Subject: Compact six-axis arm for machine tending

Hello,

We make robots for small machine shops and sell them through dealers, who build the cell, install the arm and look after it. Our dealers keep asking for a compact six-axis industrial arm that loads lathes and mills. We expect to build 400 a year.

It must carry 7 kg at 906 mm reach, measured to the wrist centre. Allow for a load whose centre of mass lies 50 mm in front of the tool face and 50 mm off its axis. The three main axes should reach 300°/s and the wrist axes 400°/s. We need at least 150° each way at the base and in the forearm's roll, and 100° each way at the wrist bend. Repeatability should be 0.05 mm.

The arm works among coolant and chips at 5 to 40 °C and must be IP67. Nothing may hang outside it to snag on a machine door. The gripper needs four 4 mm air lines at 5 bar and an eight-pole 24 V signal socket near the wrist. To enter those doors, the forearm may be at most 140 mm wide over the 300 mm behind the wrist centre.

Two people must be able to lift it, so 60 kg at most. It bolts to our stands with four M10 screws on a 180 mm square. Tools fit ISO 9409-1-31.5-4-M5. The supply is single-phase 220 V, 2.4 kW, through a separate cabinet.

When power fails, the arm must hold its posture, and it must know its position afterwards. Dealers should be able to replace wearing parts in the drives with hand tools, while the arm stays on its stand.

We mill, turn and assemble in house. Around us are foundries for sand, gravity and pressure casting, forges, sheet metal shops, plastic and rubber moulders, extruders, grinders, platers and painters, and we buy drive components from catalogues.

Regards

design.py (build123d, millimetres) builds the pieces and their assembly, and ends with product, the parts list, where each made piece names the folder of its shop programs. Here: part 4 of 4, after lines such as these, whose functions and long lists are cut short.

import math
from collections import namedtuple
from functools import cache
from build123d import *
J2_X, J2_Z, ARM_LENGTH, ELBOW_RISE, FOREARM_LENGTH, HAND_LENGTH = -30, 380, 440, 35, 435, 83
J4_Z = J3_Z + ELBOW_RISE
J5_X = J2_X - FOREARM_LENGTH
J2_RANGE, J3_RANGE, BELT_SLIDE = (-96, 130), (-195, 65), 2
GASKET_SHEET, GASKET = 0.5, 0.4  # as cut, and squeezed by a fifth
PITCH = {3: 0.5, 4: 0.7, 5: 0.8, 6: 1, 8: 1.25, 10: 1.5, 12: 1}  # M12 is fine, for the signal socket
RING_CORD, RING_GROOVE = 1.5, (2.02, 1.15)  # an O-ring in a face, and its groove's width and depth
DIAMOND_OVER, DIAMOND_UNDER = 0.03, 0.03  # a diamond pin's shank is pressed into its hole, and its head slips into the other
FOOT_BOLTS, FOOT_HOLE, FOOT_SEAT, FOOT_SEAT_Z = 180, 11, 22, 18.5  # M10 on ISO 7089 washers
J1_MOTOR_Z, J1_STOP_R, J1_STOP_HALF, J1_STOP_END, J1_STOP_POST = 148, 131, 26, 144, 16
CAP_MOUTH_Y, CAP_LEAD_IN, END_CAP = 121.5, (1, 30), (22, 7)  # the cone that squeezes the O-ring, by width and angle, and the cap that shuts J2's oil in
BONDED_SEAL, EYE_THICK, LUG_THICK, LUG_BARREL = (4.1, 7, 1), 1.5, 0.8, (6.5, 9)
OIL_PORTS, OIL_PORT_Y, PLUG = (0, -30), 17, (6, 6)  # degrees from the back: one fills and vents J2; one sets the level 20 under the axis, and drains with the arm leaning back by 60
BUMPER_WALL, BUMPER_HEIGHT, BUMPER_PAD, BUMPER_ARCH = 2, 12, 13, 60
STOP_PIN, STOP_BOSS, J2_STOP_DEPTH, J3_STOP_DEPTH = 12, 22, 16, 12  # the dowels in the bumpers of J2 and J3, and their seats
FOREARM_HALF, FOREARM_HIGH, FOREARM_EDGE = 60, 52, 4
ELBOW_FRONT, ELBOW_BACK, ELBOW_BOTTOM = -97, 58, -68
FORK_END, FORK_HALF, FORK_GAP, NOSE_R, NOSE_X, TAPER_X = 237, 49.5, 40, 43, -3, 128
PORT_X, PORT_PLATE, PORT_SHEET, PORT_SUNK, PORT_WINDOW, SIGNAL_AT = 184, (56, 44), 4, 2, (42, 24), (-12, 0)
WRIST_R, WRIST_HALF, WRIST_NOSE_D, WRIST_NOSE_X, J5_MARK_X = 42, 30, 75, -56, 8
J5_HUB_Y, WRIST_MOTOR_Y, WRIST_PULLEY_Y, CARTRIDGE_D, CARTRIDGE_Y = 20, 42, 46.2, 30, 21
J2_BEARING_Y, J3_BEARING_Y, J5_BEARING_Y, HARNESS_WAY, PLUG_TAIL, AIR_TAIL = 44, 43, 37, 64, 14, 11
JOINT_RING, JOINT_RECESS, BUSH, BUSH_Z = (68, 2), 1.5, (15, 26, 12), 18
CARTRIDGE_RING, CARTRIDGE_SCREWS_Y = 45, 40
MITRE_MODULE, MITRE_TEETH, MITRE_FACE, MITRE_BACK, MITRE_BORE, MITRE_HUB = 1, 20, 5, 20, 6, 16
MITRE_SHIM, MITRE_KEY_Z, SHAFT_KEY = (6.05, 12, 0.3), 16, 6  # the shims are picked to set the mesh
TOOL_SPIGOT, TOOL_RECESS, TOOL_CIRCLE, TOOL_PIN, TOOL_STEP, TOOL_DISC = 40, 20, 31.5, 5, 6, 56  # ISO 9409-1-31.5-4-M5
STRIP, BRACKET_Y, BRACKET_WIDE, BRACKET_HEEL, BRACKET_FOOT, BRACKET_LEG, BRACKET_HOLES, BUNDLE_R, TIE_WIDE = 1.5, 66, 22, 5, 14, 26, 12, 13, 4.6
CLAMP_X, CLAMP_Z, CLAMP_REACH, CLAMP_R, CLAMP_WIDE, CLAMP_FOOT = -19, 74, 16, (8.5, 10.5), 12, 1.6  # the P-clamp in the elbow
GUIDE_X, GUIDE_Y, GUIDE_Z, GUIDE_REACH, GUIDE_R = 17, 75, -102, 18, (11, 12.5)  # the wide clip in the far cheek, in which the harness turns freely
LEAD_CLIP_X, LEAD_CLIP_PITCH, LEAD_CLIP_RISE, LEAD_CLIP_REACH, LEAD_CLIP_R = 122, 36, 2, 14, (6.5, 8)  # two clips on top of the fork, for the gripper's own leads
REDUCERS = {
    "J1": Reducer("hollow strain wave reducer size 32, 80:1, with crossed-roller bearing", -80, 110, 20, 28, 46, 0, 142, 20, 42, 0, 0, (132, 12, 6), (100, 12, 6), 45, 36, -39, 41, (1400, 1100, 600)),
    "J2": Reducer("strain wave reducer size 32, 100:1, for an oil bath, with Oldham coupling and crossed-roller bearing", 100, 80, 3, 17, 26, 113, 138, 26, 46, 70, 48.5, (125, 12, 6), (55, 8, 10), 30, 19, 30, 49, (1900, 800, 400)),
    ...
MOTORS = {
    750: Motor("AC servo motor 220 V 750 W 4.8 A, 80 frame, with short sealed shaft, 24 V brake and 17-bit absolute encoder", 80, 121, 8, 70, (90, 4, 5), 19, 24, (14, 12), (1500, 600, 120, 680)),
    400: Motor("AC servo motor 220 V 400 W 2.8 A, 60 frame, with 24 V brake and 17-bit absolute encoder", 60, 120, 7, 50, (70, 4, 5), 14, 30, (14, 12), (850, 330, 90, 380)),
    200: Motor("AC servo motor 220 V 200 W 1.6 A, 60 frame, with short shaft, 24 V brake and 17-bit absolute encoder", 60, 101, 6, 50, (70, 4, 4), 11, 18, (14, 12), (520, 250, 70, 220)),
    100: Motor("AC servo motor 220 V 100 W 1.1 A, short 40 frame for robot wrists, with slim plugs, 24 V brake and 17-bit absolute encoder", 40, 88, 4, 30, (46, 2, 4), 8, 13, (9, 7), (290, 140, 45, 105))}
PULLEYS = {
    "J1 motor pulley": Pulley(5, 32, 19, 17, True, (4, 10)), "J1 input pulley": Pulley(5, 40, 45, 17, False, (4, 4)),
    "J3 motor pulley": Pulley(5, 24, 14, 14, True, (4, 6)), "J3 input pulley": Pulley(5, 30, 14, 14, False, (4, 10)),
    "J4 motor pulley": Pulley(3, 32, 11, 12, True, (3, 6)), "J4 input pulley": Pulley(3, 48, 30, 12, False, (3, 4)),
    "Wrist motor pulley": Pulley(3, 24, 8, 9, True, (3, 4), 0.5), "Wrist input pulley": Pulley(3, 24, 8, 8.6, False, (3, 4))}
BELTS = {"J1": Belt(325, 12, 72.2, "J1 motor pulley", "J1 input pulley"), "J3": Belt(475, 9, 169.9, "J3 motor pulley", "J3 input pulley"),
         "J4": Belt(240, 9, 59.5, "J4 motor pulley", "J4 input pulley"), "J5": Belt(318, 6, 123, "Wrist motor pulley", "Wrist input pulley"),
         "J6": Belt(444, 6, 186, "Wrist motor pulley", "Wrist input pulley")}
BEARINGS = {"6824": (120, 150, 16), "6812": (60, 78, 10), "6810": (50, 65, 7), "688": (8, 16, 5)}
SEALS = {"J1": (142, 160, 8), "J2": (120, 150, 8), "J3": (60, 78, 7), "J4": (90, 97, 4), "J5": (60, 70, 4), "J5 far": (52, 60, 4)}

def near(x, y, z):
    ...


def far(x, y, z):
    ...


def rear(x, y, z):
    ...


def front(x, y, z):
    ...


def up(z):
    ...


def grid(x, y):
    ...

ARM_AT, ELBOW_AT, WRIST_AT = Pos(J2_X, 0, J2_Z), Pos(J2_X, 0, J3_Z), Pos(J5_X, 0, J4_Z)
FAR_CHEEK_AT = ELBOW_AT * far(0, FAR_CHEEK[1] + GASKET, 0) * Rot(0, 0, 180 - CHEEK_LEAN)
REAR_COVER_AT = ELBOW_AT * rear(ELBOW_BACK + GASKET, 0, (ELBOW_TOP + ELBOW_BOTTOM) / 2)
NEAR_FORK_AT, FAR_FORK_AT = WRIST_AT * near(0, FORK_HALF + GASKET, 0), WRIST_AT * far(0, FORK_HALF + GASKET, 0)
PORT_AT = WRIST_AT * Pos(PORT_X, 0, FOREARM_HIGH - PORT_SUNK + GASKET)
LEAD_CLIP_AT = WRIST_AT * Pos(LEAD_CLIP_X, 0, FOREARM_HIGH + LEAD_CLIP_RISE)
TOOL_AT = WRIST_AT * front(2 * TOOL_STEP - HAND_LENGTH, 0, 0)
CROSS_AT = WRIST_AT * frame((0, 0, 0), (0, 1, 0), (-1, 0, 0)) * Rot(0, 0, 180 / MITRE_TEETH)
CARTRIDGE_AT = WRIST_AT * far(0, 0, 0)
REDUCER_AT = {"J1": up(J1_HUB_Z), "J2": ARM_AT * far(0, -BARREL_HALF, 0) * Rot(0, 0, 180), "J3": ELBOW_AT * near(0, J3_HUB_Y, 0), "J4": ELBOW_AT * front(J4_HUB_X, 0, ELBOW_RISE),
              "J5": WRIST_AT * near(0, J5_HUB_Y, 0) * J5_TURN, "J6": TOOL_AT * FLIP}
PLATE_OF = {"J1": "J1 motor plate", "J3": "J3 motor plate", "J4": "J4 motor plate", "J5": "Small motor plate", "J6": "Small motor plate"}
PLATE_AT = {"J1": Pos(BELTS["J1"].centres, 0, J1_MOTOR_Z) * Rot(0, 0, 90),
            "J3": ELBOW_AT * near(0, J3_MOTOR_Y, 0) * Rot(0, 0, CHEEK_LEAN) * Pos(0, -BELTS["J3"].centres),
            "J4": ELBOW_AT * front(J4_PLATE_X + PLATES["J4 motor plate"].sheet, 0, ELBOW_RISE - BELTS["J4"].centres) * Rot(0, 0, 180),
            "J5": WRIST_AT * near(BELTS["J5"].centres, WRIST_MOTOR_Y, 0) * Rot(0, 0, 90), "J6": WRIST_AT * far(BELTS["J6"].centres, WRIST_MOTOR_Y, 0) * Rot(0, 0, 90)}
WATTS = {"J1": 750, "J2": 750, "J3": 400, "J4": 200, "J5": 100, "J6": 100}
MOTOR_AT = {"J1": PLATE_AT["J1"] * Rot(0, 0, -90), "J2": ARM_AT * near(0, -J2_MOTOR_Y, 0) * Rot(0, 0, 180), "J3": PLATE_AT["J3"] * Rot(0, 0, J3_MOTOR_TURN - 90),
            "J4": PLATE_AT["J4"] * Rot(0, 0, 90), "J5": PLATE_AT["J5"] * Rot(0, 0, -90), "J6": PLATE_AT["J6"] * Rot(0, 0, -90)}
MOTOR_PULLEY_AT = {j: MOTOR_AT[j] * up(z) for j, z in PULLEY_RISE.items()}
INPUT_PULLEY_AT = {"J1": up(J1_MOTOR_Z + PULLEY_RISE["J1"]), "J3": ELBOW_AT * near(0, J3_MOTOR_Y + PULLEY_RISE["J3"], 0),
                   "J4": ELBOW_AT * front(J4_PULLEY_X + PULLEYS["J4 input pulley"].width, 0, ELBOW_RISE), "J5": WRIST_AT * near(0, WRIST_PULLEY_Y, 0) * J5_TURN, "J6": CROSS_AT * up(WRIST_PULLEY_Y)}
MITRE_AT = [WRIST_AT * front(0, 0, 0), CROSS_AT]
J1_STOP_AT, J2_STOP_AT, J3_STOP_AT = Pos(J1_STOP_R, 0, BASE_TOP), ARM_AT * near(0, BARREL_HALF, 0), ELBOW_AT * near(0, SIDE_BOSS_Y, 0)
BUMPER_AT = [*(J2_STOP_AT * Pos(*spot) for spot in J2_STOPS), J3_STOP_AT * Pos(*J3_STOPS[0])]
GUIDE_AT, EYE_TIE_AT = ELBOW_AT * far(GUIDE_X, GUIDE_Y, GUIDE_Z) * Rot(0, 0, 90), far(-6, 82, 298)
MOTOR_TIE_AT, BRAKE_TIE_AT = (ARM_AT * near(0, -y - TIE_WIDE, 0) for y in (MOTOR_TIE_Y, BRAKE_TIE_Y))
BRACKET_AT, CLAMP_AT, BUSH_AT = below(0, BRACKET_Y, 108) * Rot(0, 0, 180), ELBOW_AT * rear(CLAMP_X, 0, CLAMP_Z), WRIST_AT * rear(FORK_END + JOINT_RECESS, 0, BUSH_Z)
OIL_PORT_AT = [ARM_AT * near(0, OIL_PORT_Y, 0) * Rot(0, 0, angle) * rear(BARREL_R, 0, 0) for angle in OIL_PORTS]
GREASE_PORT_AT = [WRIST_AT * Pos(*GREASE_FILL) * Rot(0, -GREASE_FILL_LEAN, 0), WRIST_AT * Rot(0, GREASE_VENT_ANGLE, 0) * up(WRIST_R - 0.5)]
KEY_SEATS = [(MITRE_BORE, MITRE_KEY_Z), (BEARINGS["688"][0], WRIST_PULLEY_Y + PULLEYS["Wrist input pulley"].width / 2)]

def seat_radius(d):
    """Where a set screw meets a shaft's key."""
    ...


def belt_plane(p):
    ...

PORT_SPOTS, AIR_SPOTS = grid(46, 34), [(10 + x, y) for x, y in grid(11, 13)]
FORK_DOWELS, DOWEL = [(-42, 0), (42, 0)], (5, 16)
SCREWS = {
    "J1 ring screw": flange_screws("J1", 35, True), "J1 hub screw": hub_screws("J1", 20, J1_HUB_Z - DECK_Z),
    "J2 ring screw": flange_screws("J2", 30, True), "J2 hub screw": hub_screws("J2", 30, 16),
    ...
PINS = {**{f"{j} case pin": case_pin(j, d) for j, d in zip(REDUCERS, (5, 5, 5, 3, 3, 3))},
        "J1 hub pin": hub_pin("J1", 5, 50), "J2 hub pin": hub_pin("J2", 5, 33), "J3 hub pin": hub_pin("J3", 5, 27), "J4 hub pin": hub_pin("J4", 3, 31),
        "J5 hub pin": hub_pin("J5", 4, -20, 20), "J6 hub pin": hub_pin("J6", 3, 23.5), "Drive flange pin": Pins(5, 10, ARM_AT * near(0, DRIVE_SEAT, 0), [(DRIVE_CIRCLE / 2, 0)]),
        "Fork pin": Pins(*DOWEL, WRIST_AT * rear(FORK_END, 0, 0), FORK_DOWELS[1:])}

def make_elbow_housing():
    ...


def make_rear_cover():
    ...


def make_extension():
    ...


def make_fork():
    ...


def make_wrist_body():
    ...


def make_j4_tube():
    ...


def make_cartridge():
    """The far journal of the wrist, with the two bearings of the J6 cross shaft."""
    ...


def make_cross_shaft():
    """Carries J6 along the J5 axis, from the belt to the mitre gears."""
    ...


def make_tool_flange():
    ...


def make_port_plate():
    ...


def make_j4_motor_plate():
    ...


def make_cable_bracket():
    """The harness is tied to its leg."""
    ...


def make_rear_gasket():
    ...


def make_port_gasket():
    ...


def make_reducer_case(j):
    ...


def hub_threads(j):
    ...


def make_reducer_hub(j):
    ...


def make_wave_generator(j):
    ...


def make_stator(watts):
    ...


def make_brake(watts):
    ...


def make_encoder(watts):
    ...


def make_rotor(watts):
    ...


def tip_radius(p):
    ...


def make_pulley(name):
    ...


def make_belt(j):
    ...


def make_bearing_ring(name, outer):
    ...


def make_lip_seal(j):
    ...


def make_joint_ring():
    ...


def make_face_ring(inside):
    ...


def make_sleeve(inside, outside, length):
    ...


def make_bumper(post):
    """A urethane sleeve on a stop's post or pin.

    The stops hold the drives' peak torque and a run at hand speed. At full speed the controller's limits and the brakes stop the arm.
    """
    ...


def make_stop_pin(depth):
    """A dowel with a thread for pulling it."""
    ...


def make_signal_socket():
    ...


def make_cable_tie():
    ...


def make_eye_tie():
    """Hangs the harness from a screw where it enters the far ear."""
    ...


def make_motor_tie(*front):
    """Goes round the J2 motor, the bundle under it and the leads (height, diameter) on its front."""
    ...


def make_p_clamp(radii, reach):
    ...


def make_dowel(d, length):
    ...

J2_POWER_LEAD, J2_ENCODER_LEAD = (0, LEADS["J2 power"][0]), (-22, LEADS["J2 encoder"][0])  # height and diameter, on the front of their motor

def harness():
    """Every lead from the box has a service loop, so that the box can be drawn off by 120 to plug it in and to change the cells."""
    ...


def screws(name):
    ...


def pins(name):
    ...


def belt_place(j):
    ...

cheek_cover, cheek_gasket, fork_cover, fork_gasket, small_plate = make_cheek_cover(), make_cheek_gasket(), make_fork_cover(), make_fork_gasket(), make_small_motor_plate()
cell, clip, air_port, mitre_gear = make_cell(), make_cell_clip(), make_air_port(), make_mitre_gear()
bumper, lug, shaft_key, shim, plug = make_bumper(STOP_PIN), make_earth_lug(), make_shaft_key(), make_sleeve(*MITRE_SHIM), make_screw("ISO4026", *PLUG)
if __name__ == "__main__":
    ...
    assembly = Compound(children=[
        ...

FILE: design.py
        FAR_CHEEK_AT * cheek_cover,  # Cheek cover-2
        *screws("Far cheek screw"),  # Far cheek screw
        *screws("Far cheek post screw"),  # Far cheek post screw
        ELBOW_AT * make_elbow_housing(),  # Elbow housing-1
        ELBOW_AT * far(0, J3_BEARING_Y, 0) * make_bearing_ring("6812", False),  # J3 inner ring-1
        ELBOW_AT * far(0, J3_BEARING_Y, 0) * make_bearing_ring("6812", True),  # J3 outer ring-1
        ELBOW_AT * far(0, FOREARM_HALF - SEALS["J3"][2], 0) * make_lip_seal("J3"),  # J3 seal-1
        REAR_COVER_AT * up(-GASKET) * make_rear_gasket(),  # Rear gasket-1
        REAR_COVER_AT * make_rear_cover(),  # Rear cover-1
        *screws("Rear cover screw"),  # Rear cover screw
        ELBOW_AT * front(ELBOW_FRONT + SEALS["J4"][2], 0, ELBOW_RISE) * make_lip_seal("J4"),  # J4 seal-1
        REDUCER_AT["J4"] * make_reducer_case("J4"),  # J4 reducer case-1
        REDUCER_AT["J4"] * make_reducer_hub("J4"),  # J4 reducer hub-1
        REDUCER_AT["J4"] * make_wave_generator("J4"),  # J4 wave generator-1
        *screws("J4 ring screw"),  # J4 ring screw
        *screws("J4 hub screw"),  # J4 hub screw
        *pins("J4 case pin"),  # J4 case pin
        *pins("J4 hub pin"),  # J4 hub pin
        MOTOR_AT["J4"] * make_stator(200),  # J4 stator-1
        MOTOR_AT["J4"] * make_brake(200),  # J4 brake-1
        MOTOR_AT["J4"] * make_encoder(200),  # J4 encoder-1
        MOTOR_AT["J4"] * make_rotor(200),  # J4 rotor-1
        *screws("J4 motor screw"),  # J4 motor screw
        PLATE_AT["J4"] * make_j4_motor_plate(),  # J4 motor plate-1
        *screws("J4 plate screw"),  # J4 plate screw
        MOTOR_PULLEY_AT["J4"] * make_pulley(BELTS["J4"].motor),  # J4 motor pulley-1
        INPUT_PULLEY_AT["J4"] * make_pulley(BELTS["J4"].driven),  # J4 input pulley-1
        *screws("J4 motor set screw"),  # J4 motor set screw
        *screws("J4 input set screw"),  # J4 input set screw
        belt_place("J4") * make_belt("J4"),  # J4 belt-1
        REDUCER_AT["J4"] * make_j4_tube(),  # J4 tube-1
        WRIST_AT * make_extension(),  # Extension-1
        *screws("Extension screw"),  # Extension screw
        WRIST_AT * rear(FORK_END - DOWEL[1] / 2, *FORK_DOWELS[0]) * make_dowel(*DOWEL),  # Dowel-1
        *pins("Fork pin"),  # Fork pin
        WRIST_AT * rear(FORK_END + JOINT_RECESS / 2, 0, 0) * make_joint_ring(),  # Joint O-ring-1
        BUSH_AT * make_sleeve(*BUSH),  # Cable bush-1
        WRIST_AT * make_fork(),  # Fork-1
        NEAR_FORK_AT * up(-GASKET) * fork_gasket,  # Fork gasket-1
        NEAR_FORK_AT * fork_cover,  # Fork cover-1
        *screws("Near fork screw"),  # Near fork screw
        *screws("Near fork post screw"),  # Near fork post screw
        FAR_FORK_AT * up(-GASKET) * fork_gasket,  # Fork gasket-2
        FAR_FORK_AT * fork_cover,  # Fork cover-2
        *screws("Far fork screw"),  # Far fork screw
        *screws("Far fork post screw"),  # Far fork post screw
        PORT_AT * up(-GASKET) * make_port_gasket(),  # Port gasket-1
        PORT_AT * make_port_plate(),  # Port plate-1
        *screws("Port plate screw"),  # Port plate screw
        PORT_AT * Pos(*SIGNAL_AT, PORT_SHEET) * make_signal_socket(),  # Signal socket-1
        *[PORT_AT * Pos(*spot, PORT_SHEET) * air_port for spot in AIR_SPOTS],  # Air outlet
        REDUCER_AT["J5"] * make_reducer_case("J5"),  # J5 reducer case-1
        REDUCER_AT["J5"] * make_reducer_hub("J5"),  # J5 reducer hub-1
        REDUCER_AT["J5"] * make_wave_generator("J5"),  # J5 wave generator-1
        *screws("J5 ring screw"),  # J5 ring screw
        *screws("J5 hub screw"),  # J5 hub screw
        *pins("J5 case pin"),  # J5 case pin
        *pins("J5 hub pin"),  # J5 hub pin
        MOTOR_AT["J5"] * make_stator(100),  # J5 stator-1
        MOTOR_AT["J5"] * make_brake(100),  # J5 brake-1
        MOTOR_AT["J5"] * make_encoder(100),  # J5 encoder-1
        MOTOR_AT["J5"] * make_rotor(100),  # J5 rotor-1
        *screws("J5 motor screw"),  # J5 motor screw
        PLATE_AT["J5"] * small_plate,  # Small motor plate-1
        *screws("J5 plate screw"),  # J5 plate screw
        MOTOR_PULLEY_AT["J5"] * make_pulley(BELTS["J5"].motor),  # J5 motor pulley-1
        INPUT_PULLEY_AT["J5"] * make_pulley(BELTS["J5"].driven),  # J5 input pulley-1
        *screws("J5 motor set screw"),  # J5 motor set screw
        *screws("J5 input set screw"),  # J5 input set screw
        belt_place("J5") * make_belt("J5"),  # J5 belt-1
        WRIST_AT * make_wrist_body(),  # Wrist body-1
        *[at * plug for at in GREASE_PORT_AT],  # Grease plug
        WRIST_AT * near(0, WRIST_HALF - SEALS["J5"][2], 0) * make_lip_seal("J5"),  # J5 seal-1
        CARTRIDGE_AT * make_cartridge(),  # Cartridge-1
        *screws("Cartridge screw"),  # Cartridge screw
        CARTRIDGE_AT * up(WRIST_HALF - RING_GROOVE[1] / 2) * make_face_ring(CARTRIDGE_RING),  # Cartridge O-ring-1
        CARTRIDGE_AT * up(J5_BEARING_Y - 0.5 - SEALS["J5 far"][2]) * make_lip_seal("J5 far"),  # J5 far seal-1
        CARTRIDGE_AT * up(J5_BEARING_Y) * make_bearing_ring("6810", False),  # J5 inner ring-1
        CARTRIDGE_AT * up(J5_BEARING_Y) * make_bearing_ring("6810", True),  # J5 outer ring-1
        CROSS_AT * make_cross_shaft(),  # Cross shaft-1
        *[CARTRIDGE_AT * up(y) * make_bearing_ring("688", False) for y in (CARTRIDGE_Y + 1, WRIST_PULLEY_Y - BEARINGS["688"][2])],  # Cross shaft inner ring
        *[CARTRIDGE_AT * up(y) * make_bearing_ring("688", True) for y in (CARTRIDGE_Y + 1, WRIST_PULLEY_Y - BEARINGS["688"][2])],  # Cross shaft outer ring
        *[at * mitre_gear for at in MITRE_AT],  # Mitre gear
        *[at * up(MITRE_BACK) * shim for at in MITRE_AT],  # Mitre shim
        *[CROSS_AT * rear(seat_radius(d), 0, z) * shaft_key for d, z in KEY_SEATS],  # Cross shaft key
        MITRE_AT[0] * rear(seat_radius(MITRE_BORE), 0, MITRE_KEY_Z) * shaft_key,  # J6 key-1
        *screws("Driven mitre set screw"),  # Driven mitre set screw
        *screws("Driving mitre set screw"),  # Driving mitre set screw
        REDUCER_AT["J6"] * make_reducer_case("J6"),  # J6 reducer case-1
        REDUCER_AT["J6"] * make_reducer_hub("J6"),  # J6 reducer hub-1
        REDUCER_AT["J6"] * make_wave_generator("J6"),  # J6 wave generator-1
        *screws("J6 ring screw"),  # J6 ring screw
        *screws("J6 hub screw"),  # J6 hub screw
        *pins("J6 case pin"),  # J6 case pin
        *pins("J6 hub pin"),  # J6 hub pin
        MOTOR_AT["J6"] * make_stator(100),  # J6 stator-1
        MOTOR_AT["J6"] * make_brake(100),  # J6 brake-1
        MOTOR_AT["J6"] * make_encoder(100),  # J6 encoder-1
        MOTOR_AT["J6"] * make_rotor(100),  # J6 rotor-1
        *screws("J6 motor screw"),  # J6 motor screw
        PLATE_AT["J6"] * small_plate,  # Small motor plate-2
        *screws("J6 plate screw"),  # J6 plate screw
        MOTOR_PULLEY_AT["J6"] * make_pulley(BELTS["J6"].motor),  # J6 motor pulley-1
        INPUT_PULLEY_AT["J6"] * make_pulley(BELTS["J6"].driven),  # J6 input pulley-1
        *screws("J6 motor set screw"),  # J6 motor set screw
        *screws("J6 input set screw"),  # J6 input set screw
        belt_place("J6") * make_belt("J6"),  # J6 belt-1
        TOOL_AT * make_tool_flange(),  # Tool flange-1
        J1_STOP_AT * make_bumper(J1_STOP_POST),  # Base bumper-1
        *[at * bumper for at in BUMPER_AT],  # Bumper
        *[at * make_stop_pin(J2_STOP_DEPTH) for at in BUMPER_AT[:2]],  # J2 stop pin
        BUMPER_AT[2] * make_stop_pin(J3_STOP_DEPTH),  # J3 stop pin-1
        GUIDE_AT * make_p_clamp(GUIDE_R, GUIDE_REACH),  # Harness guide-1
        *screws("Harness guide screw"),  # Harness guide screw
        EYE_TIE_AT * make_eye_tie(),  # Eye tie-1
        *screws("Eye tie screw"),  # Eye tie screw
        MOTOR_TIE_AT * make_motor_tie(J2_ENCODER_LEAD),  # Motor tie-1
        BRAKE_TIE_AT * make_motor_tie(J2_POWER_LEAD, J2_ENCODER_LEAD),  # Brake tie-1
        BRACKET_AT * make_cable_bracket(),  # Cable bracket-1
        *screws("Base bracket screw"),  # Base bracket screw
        BRACKET_AT * up(BRACKET_LEG - 9) * make_cable_tie(),  # Cable tie-1
        CLAMP_AT * make_p_clamp(CLAMP_R, CLAMP_REACH),  # Harness clamp-1
        *screws("Harness clamp screw"),  # Harness clamp screw
        *[LEAD_CLIP_AT * Pos(x, 0) * make_p_clamp(LEAD_CLIP_R, LEAD_CLIP_REACH) for x, _ in grid(LEAD_CLIP_PITCH, 0)],  # Lead clip
        *screws("Lead clip screw"),  # Lead clip screw
    ])

    def copies(*names):
        """All copies of these screws and pins, and the first of any other piece that is named without a number."""
        sets = SCREWS | PINS
        return [c for n in names for c in ([f"{n}-{k + 1}" for k in range(len(sets[n].spots))] if n in sets else [n if n[-2] == "-" else f"{n}-1"])]

    def several(name, count):
        return [f"{name}-{k + 1}" for k in range(count)]

    def made(name, material, finish):
        return {name: {"folder": name.lower().replace(" ", "_"), "material": material, "finish": finish}}

    def thread(male, d, start, end):
        return {"male": male, "d": d, "pitch": PITCH[d], "from": list(start), "to": list(end)}

    WHITE, BLACK, CAST = "#f2f2f0 paint", "#1e1e20 paint", "aluminium A356"
    pieces = {}
    for names, material, finish in (
            (("Base", "Connector box"), CAST, BLACK),
            (("Turret", "Shoulder cover", "Lower arm", "Cheek cover", "Elbow housing", "Rear cover", "Extension", "Fork", "Fork cover", "Wrist body"), CAST, WHITE),
            (("Shoulder cap", "Port plate"), "aluminium 6061-T6", WHITE), (("J1 tube", "J4 tube"), "acetal (POM)", "white plastic"),
            (("Drive flange", "Cross shaft"), "steel C45", "blackened steel"), (("Shoulder support", "Elbow support"), "steel C45", "chrome"), (("Tool flange", "Cartridge"), "steel C45", "nickel"),
            (("Hatch", "J1 motor plate", "J3 motor plate", "J4 motor plate", "Small motor plate"), "mild steel S235", "zinc steel"), (("Cable bracket",), "steel DC01", "zinc steel"),
            ([f"{n} gasket" for n in ("Hatch", "Box", "Shoulder", "Cheek", "Rear", "Fork", "Port")], "rubber NBR", "grey rubber"), (("Backup board",), "FR4", "green")):
        for name in names:
            pieces |= made(name, material, finish)
    pieces |= {name: {"bought": f"{s.kind} M{s.size}x{s.length}", "finish": "blackened steel" if name[0] == "J" and name[:2] != "J6" else "zinc steel"} for name, s in SCREWS.items()}
    pieces |= {name: {"bought": f"hardened and ground diamond locating pin {p.d}x{p.length}, shank {DIAMOND_OVER} oversize, head e7", "material": "steel", "finish": "steel"} for name, p in PINS.items()}
    for j, r in REDUCERS.items():
        for part, grams in zip(("reducer case", "reducer hub", "wave generator"), r.grams):
            pieces[f"{j} {part}"] = {"bought": r.name, "material": "alloy steel", "finish": "nickel" if j == "J6" else "steel", "grams": grams}
        pieces[f"{j} reducer hub"]["threads"] = hub_threads(j)
        m = MOTORS[WATTS[j]]
        for part, finish, grams in zip(("stator", "brake", "encoder", "rotor"), ("black paint", "dark grey paint", "black plastic", "steel"), m.grams):
            pieces[f"{j} {part}"] = {"bought": m.name, "finish": finish, "grams": grams}
        if m.frame == 80:
            pieces[f"{j} rotor"]["threads"] = [thread(False, 6, (0, 0, m.shaft_out), (0, 0, m.shaft_out - 14))]
    for j, b in BELTS.items():
        for end, p in (("motor", PULLEYS[b.motor]), ("input", PULLEYS[b.driven])):
            pieces[f"{j} {end} pulley"] = {"bought": f"timing pulley HTD {p.pitch}M, {p.teeth} teeth, bore {p.bore} with keyway", "material": "aluminium", "finish": "aluminium",
                                           "threads": [thread(False, p.screw[0], (tip_radius(p), 0, belt_plane(p)), (seat_radius(p.bore), 0, belt_plane(p)))]}
        pieces[f"{j} belt"] = {"bought": f"timing belt HTD {b.length}-{p.pitch}M-{b.width}", "material": "rubber CR", "finish": "black rubber"}
    for where, name in (("J2", "ball bearing 6824-2RS C3 120x150x16"), ("J3", "ball bearing 6812-2RS C3 60x78x10"), ("J5", "ball bearing 6810-2RS C3 50x65x7"), ("Cross shaft", "ball bearing 688-2RS C3 8x16x5")):
        pieces |= {f"{where} {side} ring": {"bought": name, "material": "bearing steel", "finish": "steel"} for side in ("inner", "outer")}
    pieces |= {f"{j} seal": {"bought": "rotary shaft lip seal {}x{}x{}".format(*size), "material": "rubber NBR", "finish": "black rubber"} for j, size in SEALS.items()}
    air = {"bought": "M5 air port with barb for 4 mm tube", "material": "brass", "finish": "nickel", "threads": [thread(True, 5, (0, 0, 0), (0, 0, -6))]}
    nylon = {"material": "PA6", "finish": "white plastic", "flexible": True}
    pieces |= {
        "Air inlet": air, "Air outlet": air, "Dowel": {"bought": "ISO2338 {}x{}".format(*DOWEL)},
        "Cap O-ring": {"bought": "O-ring 118x2 NBR", "material": "rubber NBR", "finish": "black rubber"},
        "Joint O-ring": {"bought": "O-ring {}x{} NBR".format(*JOINT_RING), "material": "rubber NBR", "finish": "black rubber"},
        **{name: {"bought": f"O-ring {d}x{RING_CORD} NBR", "material": "rubber NBR", "finish": "black rubber"} for name, d in (("Motor O-ring", MOTORS[750].pilot), ("Cartridge O-ring", CARTRIDGE_RING))},
        **dict.fromkeys(("Oil plug", "Grease plug"), {"bought": "taper plug M6 with hexagon socket, coated with sealant", "material": "steel", "finish": "zinc steel", "threads": [thread(True, PLUG[0], (0, 0, 0), (0, 0, -PLUG[1]))]}),

        "End cap": {"bought": "sealing end cap {}x{}, NBR on a steel cup".format(*END_CAP), "material": "rubber NBR", "finish": "black rubber", "grams": 4},
        **dict.fromkeys(("Cross shaft key", "J6 key"), {"bought": f"parallel key DIN 6885 A 2x2x{SHAFT_KEY}", "material": "steel", "finish": "steel"}),
        "Mitre shim": {"bought": "shim ring DIN 988 6x12x0.3", "material": "steel", "finish": "steel"},
        "Harness clamp": {"bought": "cushioned P-clamp DIN 3016, 17 x 12, for M4", "material": "steel", "finish": "zinc steel", "grams": 8},
        "Harness guide": {"bought": "nylon P-clip 22 x 12, for M4", "material": "PA6", "finish": "white plastic"},
        "Lead clip": {"bought": "nylon P-clip 13 x 12, for M4", "material": "PA6", "finish": "white plastic"},
        "Bonded seal": {"bought": "bonded seal washer M4, {}x{}x{}".format(*BONDED_SEAL), "material": "steel", "finish": "zinc steel"},
        "Cable bush": {"bought": "split rubber cable bush {}x{}x{}".format(*BUSH), "material": "rubber NBR", "finish": "black rubber"},
        "Earth lug": {"bought": "toothed right-angle ring terminal M4 for 1.5 mm2", "material": "copper", "finish": "tin"},
        **{name: {"bought": f"urethane rubber sleeve {d + 2 * BUMPER_WALL}x{BUMPER_HEIGHT} for a {d} pin, 90 Shore A", "material": "rubber PU", "finish": finish}
           for name, d, finish in (("Base bumper", J1_STOP_POST, "black plastic"), ("Bumper", STOP_PIN, "white plastic"))},
        **{f"{j} stop pin": {"bought": f"hardened and ground stainless dowel pin with pulling thread, ISO 8735 {STOP_PIN} m6 x {depth + BUMPER_HEIGHT}", "material": "stainless steel 420", "finish": "steel"}
           for j, depth in (("J2", J2_STOP_DEPTH), ("J3", J3_STOP_DEPTH))},
        "Mitre gear": {"bought": "hardened mitre gear, module 1, 20 teeth, bore 6 with keyway", "material": "steel", "finish": "blackened steel",
                       "threads": [thread(False, 3, (MITRE_HUB / 2, 0, MITRE_KEY_Z), (seat_radius(MITRE_BORE), 0, MITRE_KEY_Z))]},
        "Connector": {"bought": "heavy-duty connector, size 16 B bulkhead housing with earth and modules of 20 poles 500 V 16 A, 12 poles 10 A and 27 screened poles 4 A", "finish": BLACK, "grams": 340},
        "Signal socket": {"bought": "M12 panel socket, 8 poles, 30 V 2 A", "finish": "nickel", "grams": 15, "threads": [thread(True, 12, (0, 0, 0), (0, 0, -8))]},
        "Cell": {"bought": "lithium thionyl chloride primary cell ER14505 3.6 V with lead and plug", "finish": "blue plastic", "grams": 19},
        "Cell clip": {"bought": "spring clip for an AA cell", "material": "spring steel", "finish": "nickel", "flexible": True},
        "Cable tie": nylon | {"bought": "cable tie 4.6x150"}, "Eye tie": nylon | {"bought": "cable tie 4.6x200 with an eye for M4"},
        **dict.fromkeys(("Motor tie", "Brake tie"), nylon | {"bought": "cable tie 4.6x370, heat stabilised to 105 C"})}

    def motor(j):
        return [f"{j} stator", f"{j} brake", f"{j} encoder"]

    def belt_drive(j, plate):
        return [*motor(j), plate, f"{j} motor screw", f"{j} plate screw", f"{j} belt"]

    SMALL = PLATE_OF | dict(zip(("J5", "J6"), several("Small motor plate", 2)))
    links = {
        "base": ["Base", "J1 reducer hub"],
        "turret": ["Turret", "J1 reducer case", "J1 ring screw", "J1 tube", "J2 reducer hub", "J2 hub screw", "Drive flange", "Drive flange screw", "End cap", "Shoulder cap", "Cap O-ring", "Cap screw", *several("Bonded seal", 4),
                   "Shoulder support", "Shoulder support screw", "J2 inner ring", "Shoulder gasket", "Shoulder cover", "Shoulder cover screw", "Eye tie", "Eye tie screw", "Earth lug-2", "Turret earth screw",
                   "J1 case pin", "J2 hub pin", "Drive flange pin"],
        "lower arm": ["Lower arm", "J2 reducer case", "J2 ring screw", *motor("J2"), "J2 motor screw", "J2 outer ring", "J2 seal", "J3 reducer case", "J3 ring screw", *belt_drive("J3", SMALL["J3"]),
                      "Elbow support", "Elbow support screw", "J3 inner ring", *several("Cheek cover", 2), *several("Cheek gasket", 2), "Near cheek screw", "Far cheek screw", "Near cheek post screw",
                      "Far cheek post screw", *several("Bumper", 2), *several("J2 stop pin", 2), "Harness guide", "Harness guide screw", "Motor tie", "Brake tie",
                      "J2 case pin", "J3 case pin", "Motor O-ring", *several("Oil plug", 2)],
        "elbow": ["Elbow housing", "J3 reducer hub", "J3 hub screw", "J3 outer ring", "J3 seal", "J4 seal", "J4 reducer hub", "J4 hub screw", *belt_drive("J4", SMALL["J4"]), "Rear gasket", "Rear cover",
                  "Rear cover screw", "Bumper-3", "J3 stop pin", "Harness clamp", "Harness clamp screw", "J3 hub pin", "J4 hub pin"],
        "forearm": ["Extension", "Fork", "Extension screw", "Dowel", "Fork pin", "Joint O-ring", "Cable bush", "J4 reducer case", "J4 ring screw", "J4 tube", "J5 reducer case", "J5 ring screw", "J5 outer ring",
                    *belt_drive("J5", SMALL["J5"]), *belt_drive("J6", SMALL["J6"]), *several("Fork cover", 2), *several("Fork gasket", 2), "Near fork screw", "Far fork screw", "Near fork post screw",
                    "Far fork post screw", "Port gasket", "Port plate", "Port plate screw", "Signal socket", *several("Air outlet", 4), "J4 case pin", "J5 case pin", "J5 far seal",
                    *several("Lead clip", 2), "Lead clip screw"],
        "wrist": ["Wrist body", "J5 reducer hub", "J5 hub screw", "J5 seal", "Cartridge", "Cartridge screw", "J5 inner ring", *several("Cross shaft outer ring", 2), "J6 reducer case", "J6 ring screw",
                  "Cartridge O-ring", "J5 hub pin", "J6 case pin", *several("Grease plug", 2)],
        "flange": ["Tool flange", "J6 reducer hub", "J6 hub screw", "J6 hub pin"],
        "J2 rotor": ["J2 rotor", "J2 wave generator", "J2 end screw"],
        **{f"{j} rotor": [f"{j} rotor", f"{j} motor pulley", f"{j} motor set screw"] for j in BELTS},
        **{f"{j} input": [f"{j} wave generator", f"{j} input pulley", f"{j} input set screw"] for j in BELTS if j != "J6"},
        "J6 input": ["J6 wave generator", "J6 key", "Mitre gear-1", "Mitre shim-1", "Driven mitre set screw"],
        "cross shaft": ["Cross shaft", *several("Cross shaft key", 2), "Mitre gear-2", "Mitre shim-2", "Driving mitre set screw", *several("Cross shaft inner ring", 2), "J6 input pulley", "J6 input set screw"]}

    def hinge(name, on, moves, at, axis, limits=None):
        return {"name": name, "type": "hinge", "on": on, "moves": moves, "at": list(at.position), "axis": list(axis)} | ({"range": list(limits)} if limits else {})

    CHAIN = list(links)[:7]
    AXES = {"J1": ((0, 0, 1), (-170, 170)), "J2": ((0, -1, 0), J2_RANGE), "J3": ((0, -1, 0), J3_RANGE), "J4": ((-1, 0, 0), (-170, 170)), "J5": ((0, -1, 0), (-120, 120)), "J6": ((-1, 0, 0), (-360, 360))}
    joints, couples = [], []
    for (j, (axis, limits)), on, moves in zip(AXES.items(), CHAIN, CHAIN[1:]):
        fast, flexspline = "J2 rotor" if j == "J2" else f"{j} input", "case" if j in ("J1", "J4") else "hub"
        joints += [hinge(j, on, moves, REDUCER_AT[j], axis, limits), hinge(fast, moves if j == "J2" else on, fast, REDUCER_AT[j], axis)]
        couples.append({"follows": fast, "drive": j, "ratio": REDUCERS[j].ratio, "between": copies(f"{j} wave generator", f"{j} reducer {flexspline}"), "unit": True})
        if j == "J6":
            on, fast, axis = "forearm", "cross shaft", (0, 1, 0)
            joints.append(hinge(fast, "wrist", fast, CROSS_AT * up(CARTRIDGE_Y), axis))
            couples.append({"follows": fast, "drive": "J6 input", "ratio": -1, "between": ["Mitre gear-2", "Mitre gear-1"]})
        if j in BELTS:
            joints.append(hinge(f"{j} rotor", on, f"{j} rotor", MOTOR_AT[j], axis))
            couples.append({"follows": f"{j} rotor", "drive": fast, "between": copies(f"{j} motor pulley", f"{j} input pulley"), "belt": f"{j} belt-1"})

    UP, DOWN, NEAR, FAR, FRONT, REAR = (0, 0, 1), (0, 0, -1), (0, -1, 0), (0, 1, 0), (-1, 0, 0), (1, 0, 0)

    def put(way, travel, *names):
        return {"put": [n if n[0] == "@" else c for n in names for c in copies(n)], "from": list(way), "travel": travel}

    def first(*names):
        return {"put": copies(*names)}

    def drive_in(*names):
        return [put(Plane(SCREWS[n].at).z_dir, SCREWS[n].length + 230, n) for n in names]

    def group(name, *steps):
        return {"group": name, "steps": list(steps)}

    def reducer(j):
        return f"{j} reducer case", f"{j} reducer hub", f"{j} wave generator"

    def with_pulley(j, way):
        return group(f"{j} gear", first(*reducer(j)), put(way, 30, f"{j} input pulley"), *drive_in(f"{j} input set screw"))

    def fit_motor(j, way):
        """The belt is laid over its pulleys with the plate loose, and the plate is drawn out with a spring balance while its screws are tightened.

        J1's belt is first hung on its input pulley through the hatch; its free end is lifted into the recess under the deck as the motor comes in.
        The nearest word is "threaded".
        """
        out = Plane(MOTOR_AT[j]).z_dir
        return [group(f"{j} motor", first(*motor(j), f"{j} rotor"), put(out, 40, SMALL[j]), *drive_in(f"{j} motor screw"), put(out, 30, f"{j} motor pulley"), *drive_in(f"{j} motor set screw")),
                put(way, 180, f"@{j} motor"), {"put": copies(f"{j} belt"), "in_place": "threaded"}, *drive_in(f"{j} plate screw")]

    def close(way, gasket_copy, cover, *names):
        return [put(way, 60, gasket_copy), put(way, 90, cover), *drive_in(*names)]

    # The drive flange and both supports are bedded on flange sealant
    order = [
        first("Base"), put(UP, 50, "J1 hub pin"), put(UP, 20, "J1 seal"), put(UP, 30, "Base bumper"),
        with_pulley("J1", DOWN), group("turret", first("Turret"), put(DOWN, 40, "J1 case pin"), put(NEAR, 40, "Drive flange pin"), put(DOWN, 110, "J1 tube"), put(DOWN, 110, "@J1 gear"), *drive_in("J1 ring screw")),
        put(UP, 120, "@turret"), *drive_in("J1 hub screw"), *fit_motor("J1", REAR), put(DOWN, 130, "Cable bracket-1"), *drive_in("Base bracket screw"),
        group("lower arm", first("Lower arm"), put(NEAR, 70, "J2 case pin", "J3 case pin"), put(Plane(OIL_PORT_AT[1]).z_dir, 20, "Oil plug-2"), put(NEAR, 70, *reducer("J2")), *drive_in("J2 ring screw"), put(FAR, 40, "J2 inner ring", "J2 outer ring"), put(FAR, 20, "J2 seal"),
              put(NEAR, 30, *several("J2 stop pin", 2)), put(NEAR, 30, *several("Bumper", 2))),
        put(UP, 200, "@lower arm"), group("drive flange", first("Drive flange"), put(FAR, 15, "J2 hub pin")), put(NEAR, 80, "@drive flange"), *drive_in("J2 hub screw", "Drive flange screw"),
        put(FAR, 120, "Motor O-ring"), put(FAR, 170, *motor("J2"), "J2 rotor"), *drive_in("J2 motor screw", "J2 end screw"), put(NEAR, 60, "End cap"),
        group("elbow", first("Elbow housing"), put(NEAR, 15, "J3 hub pin"), put(FRONT, 40, "J4 hub pin"), put(FAR, 30, "J3 inner ring", "J3 outer ring"), put(FAR, 20, "J3 seal"), put(FRONT, 20, "J4 seal"), put(NEAR, 30, "J3 stop pin"), put(NEAR, 30, "Bumper-3")),
        put(UP, 160, "@elbow"), with_pulley("J3", NEAR), put(NEAR, 70, "@J3 gear"), *drive_in("J3 ring screw", "J3 hub screw"), put(FAR, 60, "Elbow support"), *drive_in("Elbow support screw"), *fit_motor("J3", NEAR),
        group("wrist", first("Wrist body"), put(NEAR, 20, "J5 hub pin"), put(FRONT, 15, "J6 case pin"), put(NEAR, 20, "J5 seal"), put(FAR, 15, "Cartridge O-ring")), with_pulley("J5", NEAR), with_pulley("J4", REAR),
        group("J6 gear", first(*reducer("J6")), put(REAR, 20, "Mitre shim-1"), put(FAR, 10, "J6 key"), put(REAR, 20, "Mitre gear-1"), *drive_in("Driven mitre set screw")),
        # The inner bearing is pressed onto the bare shaft, whose collar stands on the anvil. Then each bearing goes into the cartridge under a sleeve that bears on both its rings
        group("cross shaft", first("Cross shaft"), put(FAR, 40, "Cross shaft inner ring-1", "Cross shaft outer ring-1")),
        group("cartridge", first("Cartridge"), put(NEAR, 45, "@cross shaft"), put(FAR, 20, "Cross shaft inner ring-2", "Cross shaft outer ring-2"),
              put(NEAR, 20, "Mitre shim-2"), put(Plane(CROSS_AT).x_dir, 10, *several("Cross shaft key", 2)), put(NEAR, 20, "Mitre gear-2"), *drive_in("Driving mitre set screw"),
              put(FAR, 15, "J6 input pulley"), *drive_in("J6 input set screw")),
        group("tool flange", first("Tool flange"), put(REAR, 10, "J6 hub pin")),
        # The harness is laid from the wrist down. It begins on the bench in the open extension: the coil is laid through the window, and the split bush is closed round the leads and pushed in
        group("extension", first("Extension"), put(REAR, 15, "J4 case pin"), put(FRONT, 30, "Cable bush"), put(FRONT, 10, "Joint O-ring")),
        group("forearm", first("Fork"), put(NEAR, 20, "J5 case pin"), put(FRONT, 110, "@wrist"), put(NEAR, 50, "@J5 gear"), *drive_in("J5 ring screw", "J5 hub screw"), put(FRONT, 70, "@J6 gear"), *drive_in("J6 ring screw"),
              # The cartridge's screws are tightened once its bearing has centred it
              put(FRONT, 20, "@tool flange"), *drive_in("J6 hub screw"), put(FAR, 60, "@cartridge"), put(FAR, 30, "J5 far seal"), put(FAR, 30, "J5 inner ring", "J5 outer ring"), *drive_in("Cartridge screw"),
              # The mitre gears get 12 ml of NLGI 1 EP gear grease through the upper port; it is renewed there, and the old grease leaves by the lower one
              *(put(Plane(at).z_dir, 20, name) for at, name in zip(GREASE_PORT_AT, several("Grease plug", 2))),
              put(REAR, 20, "Dowel", "Fork pin"), put(REAR, 30, "@extension"), *drive_in("Extension screw"), *fit_motor("J5", NEAR), *fit_motor("J6", FAR),
              put(REAR, 30, "J4 tube"), put(REAR, 100, "@J4 gear"), *drive_in("J4 ring screw")),
        put(FRONT, 100, "@forearm"), *drive_in("J4 hub screw"), *fit_motor("J4", REAR),
        # The leads' lower ends are loose contacts and slim plugs, which pass the J4 and J1 tubes one by one; they are drawn back the same way to change either belt
        put(REAR, 100, "Harness clamp"), *drive_in("Harness clamp screw"), put(FAR, 40, "Harness guide"), *drive_in("Harness guide screw"),
        # Both ties are closed round the open end of the J2 motor, and the first is slid down it and drawn tight; then the support passes over the leads
        {"put": copies("Motor tie", "Brake tie"), "in_place": "tied"}, put(FAR, 90, "Shoulder support"), *drive_in("Shoulder support screw"),
        {"put": copies("Eye tie", "Cable tie"), "in_place": "tied"}, put(FAR, 40, "Earth lug-2"), *drive_in("Eye tie screw", "Turret earth screw"),
        group("ports", first("Port plate"), put(UP, 20, "Signal socket", *several("Air outlet", 4))), *close(UP, "Port gasket", "@ports", "Port plate screw"),
        put(UP, 40, *several("Lead clip", 2)), *drive_in("Lead clip screw"),
        group("box", first("Connector box"), put(REAR, 30, "Connector"), *drive_in("Connector screw"), put(NEAR, 20, *several("Air inlet", 4)), put(FRONT, 80, "Backup board"), *drive_in("Board screw"),
              put(FRONT, 80, *several("Cell clip", 2), "Earth lug-1"), *drive_in("Clip screw", "Box earth screw"), put(FRONT, 80, *several("Cell", 2))),
        *close(REAR, "Box gasket", "@box", "Box screw"), *close(DOWN, "Hatch gasket", "Hatch", "Hatch screw"),
        group("cap", first("Shoulder cap"), put(FAR, 10, "Cap O-ring")), put(NEAR, 30, "@cap"), put(NEAR, 15, *several("Bonded seal", 4)), *drive_in("Cap screw"),
        # J2 is filled here with gear oil ISO VG 68, upright, until it runs out at the lower port: about 16 ml, in which the teeth dip 16 deep; the air above takes up the swelling
        put(REAR, 20, "Oil plug-1"),
        *close(FAR, "Shoulder gasket", "Shoulder cover", "Shoulder cover screw"), *close(REAR, "Rear gasket", "Rear cover", "Rear cover screw"),
        *close(NEAR, "Cheek gasket-1", "Cheek cover-1", "Near cheek screw", "Near cheek post screw"), *close(FAR, "Cheek gasket-2", "Cheek cover-2", "Far cheek screw", "Far cheek post screw"),
        *close(NEAR, "Fork gasket-1", "Fork cover-1", "Near fork screw", "Near fork post screw"), *close(FAR, "Fork gasket-2", "Fork cover-2", "Far fork screw", "Far fork post screw")]

    # The lip seals, the end cap and the bush are sold about 0.3 mm tighter than the seats they are drawn to fit
    pressed = [("Base bumper", "Base"), ("Bumper-1", "J2 stop pin-1"), ("Bumper-2", "J2 stop pin-2"), ("Bumper-3", "J3 stop pin"), *((p, "Lower arm") for p in several("J2 stop pin", 2)), ("J3 stop pin", "Elbow housing"),
               ("End cap", "Drive flange"), ("Cable bush", "Extension"), ("J1 seal", "Base"), ("J2 seal", "Lower arm"), ("J3 seal", "Elbow housing"), ("J4 seal", "Elbow housing"), ("J5 seal", "Wrist body"), ("J5 far seal", "Fork"), ("J2 outer ring", "Lower arm"), ("J2 inner ring", "Shoulder support"),
               ("J3 outer ring", "Elbow housing"), ("J3 inner ring", "Elbow support"), ("J5 outer ring", "Fork"), ("J5 inner ring", "Cartridge"), ("Dowel", "Fork"),
               *((r, "Cartridge") for r in several("Cross shaft outer ring", 2)), *((r, "Cross shaft") for r in several("Cross shaft inner ring", 2))]
    for piece, *names in (("Base", "J1 hub pin"), ("Turret", "J1 case pin", "Drive flange pin"), ("Drive flange", "J2 hub pin"), ("Lower arm", "J2 case pin", "J3 case pin"), ("Elbow housing", "J3 hub pin", "J4 hub pin"),
                          ("Extension", "J4 case pin"), ("Fork", "J5 case pin", "Fork pin"), ("Wrist body", "J5 hub pin", "J6 case pin"), ("Tool flange", "J6 hub pin")):
        pressed += [(pin, piece) for pin in copies(*names)]
    # Rated and peak torque in N m are the lesser of the reducer's rating and motor x ratio x 0.75; speed is in degrees a second
    # J4's sealed hollow reducer takes 0.36 N m to turn, which leaves (0.64 x 1.5 - 0.36) x 50 = 30 N m
    DRIVES = {"J1": (153, 395, 355), "J2": (178, 433, 355), "J3": (82, 178, 355), "J4": (25, 56, 480), "J5": (19, 35, 450), "J6": (7, 23, 705)}
    product = {
        "name": "Six-axis industrial arm, 7 kg, 906 mm", "yearly": 400, "pieces": pieces,
        "bodies": {name: copies(*members) for name, members in links.items()},
        "joins": [[*copies(a, b), "press"] for a, b in pressed] + [["Cable tie-1", "Cable bracket-1", "tie"]]
                 + [["Motor tie-1", "J2 stator-1", "tie"], ["Brake tie-1", "J2 brake-1", "tie"]] + [[f"Cell-{k}", f"Cell clip-{k}", "clamp"] for k in (1, 2)],
        "joints": joints, "couples": couples,
        "drives": [{"joint": j, "by": copies(f"{j} stator", f"{j} rotor"), "rated": rated, "peak": peak, "speed": speed, "brake": True} | ({"with": "J5"} if j == "J6" else {})
                   for j, (rated, peak, speed) in DRIVES.items()],
        "tools": [{"on": "Tool flange-1", "at": [J5_X - HAND_LENGTH, 0, J4_Z], "payload_kg": 7}],
        # Rails, all fused in the cabinet and led in through the connector on the base; 18 phases take its 20-pole module, 12 brake wires the 12-pole one,
        # and 14 encoder and 8 user wires the screened 27-pole one:
        #   six three-phase drive outputs, 220 V; 4.8 A rated and 15 A peak for J1 and J2, 2.8 and 9 A for J3, 1.6 and 5 A for J4, 1.1 and 3.5 A for J5 and J6: one "power" cable to each motor, with its earth
        #   six brake outputs, 24 V, 0.5 A at most: a pair in each power cable; the cabinet's two-channel stop circuit cuts the drives and the brake supply, so that the brakes close
        #   encoder supply, 5 V 1 A, and six serial pairs: the "encoder trunk" to the backup board, and one "encoder" cable from there to each motor
        #   encoder backup, 3.6 V 0.3 mA, from two cells, each through 100 ohms and a diode on the board: a pair in each encoder cable
        #   user signals, 24 V 2 A: the "signals" cable to the socket on the forearm; four air tubes, 5 bar, from the box to the forearm
        #   earth: one lead to a screw in the box and one to a screw in the turret; the other links are earthed by the motors that are bolted to them
        "cables": list(harness().values()),
        "order": order,
        "show": [{"move": {"J1": 45, "J2": 35, "J3": -5, "J5": 60}, "seconds": 1.2}, {"move": {"J2": 55, "J3": -10, "J5": 45, "J6": 90}, "seconds": 0.7},
                 {"move": {"J2": 10, "J3": -15, "J5": 90}, "seconds": 0.8}, {"move": {"J1": -130, "J2": 30, "J3": -20, "J4": 90, "J5": 50, "J6": -180}, "seconds": 1.7},
                 {"move": {"J1": 0, "J2": 0, "J3": 0, "J4": 0, "J5": 0, "J6": 0}, "seconds": 1.6}],
        "carries": [{"on": ["Tool flange-1"], "newtons": 70}],
        "stands": False, "mounted": ["Base-1"],
        "spec": {"grams": 52000, "volts": 220, "watts": 2400, "ip": 67, "mates": [["Tool flange-1", f"PCD {TOOL_CIRCLE}"], ["Base-1", f"holes {FOOT_BOLTS}"]]}}
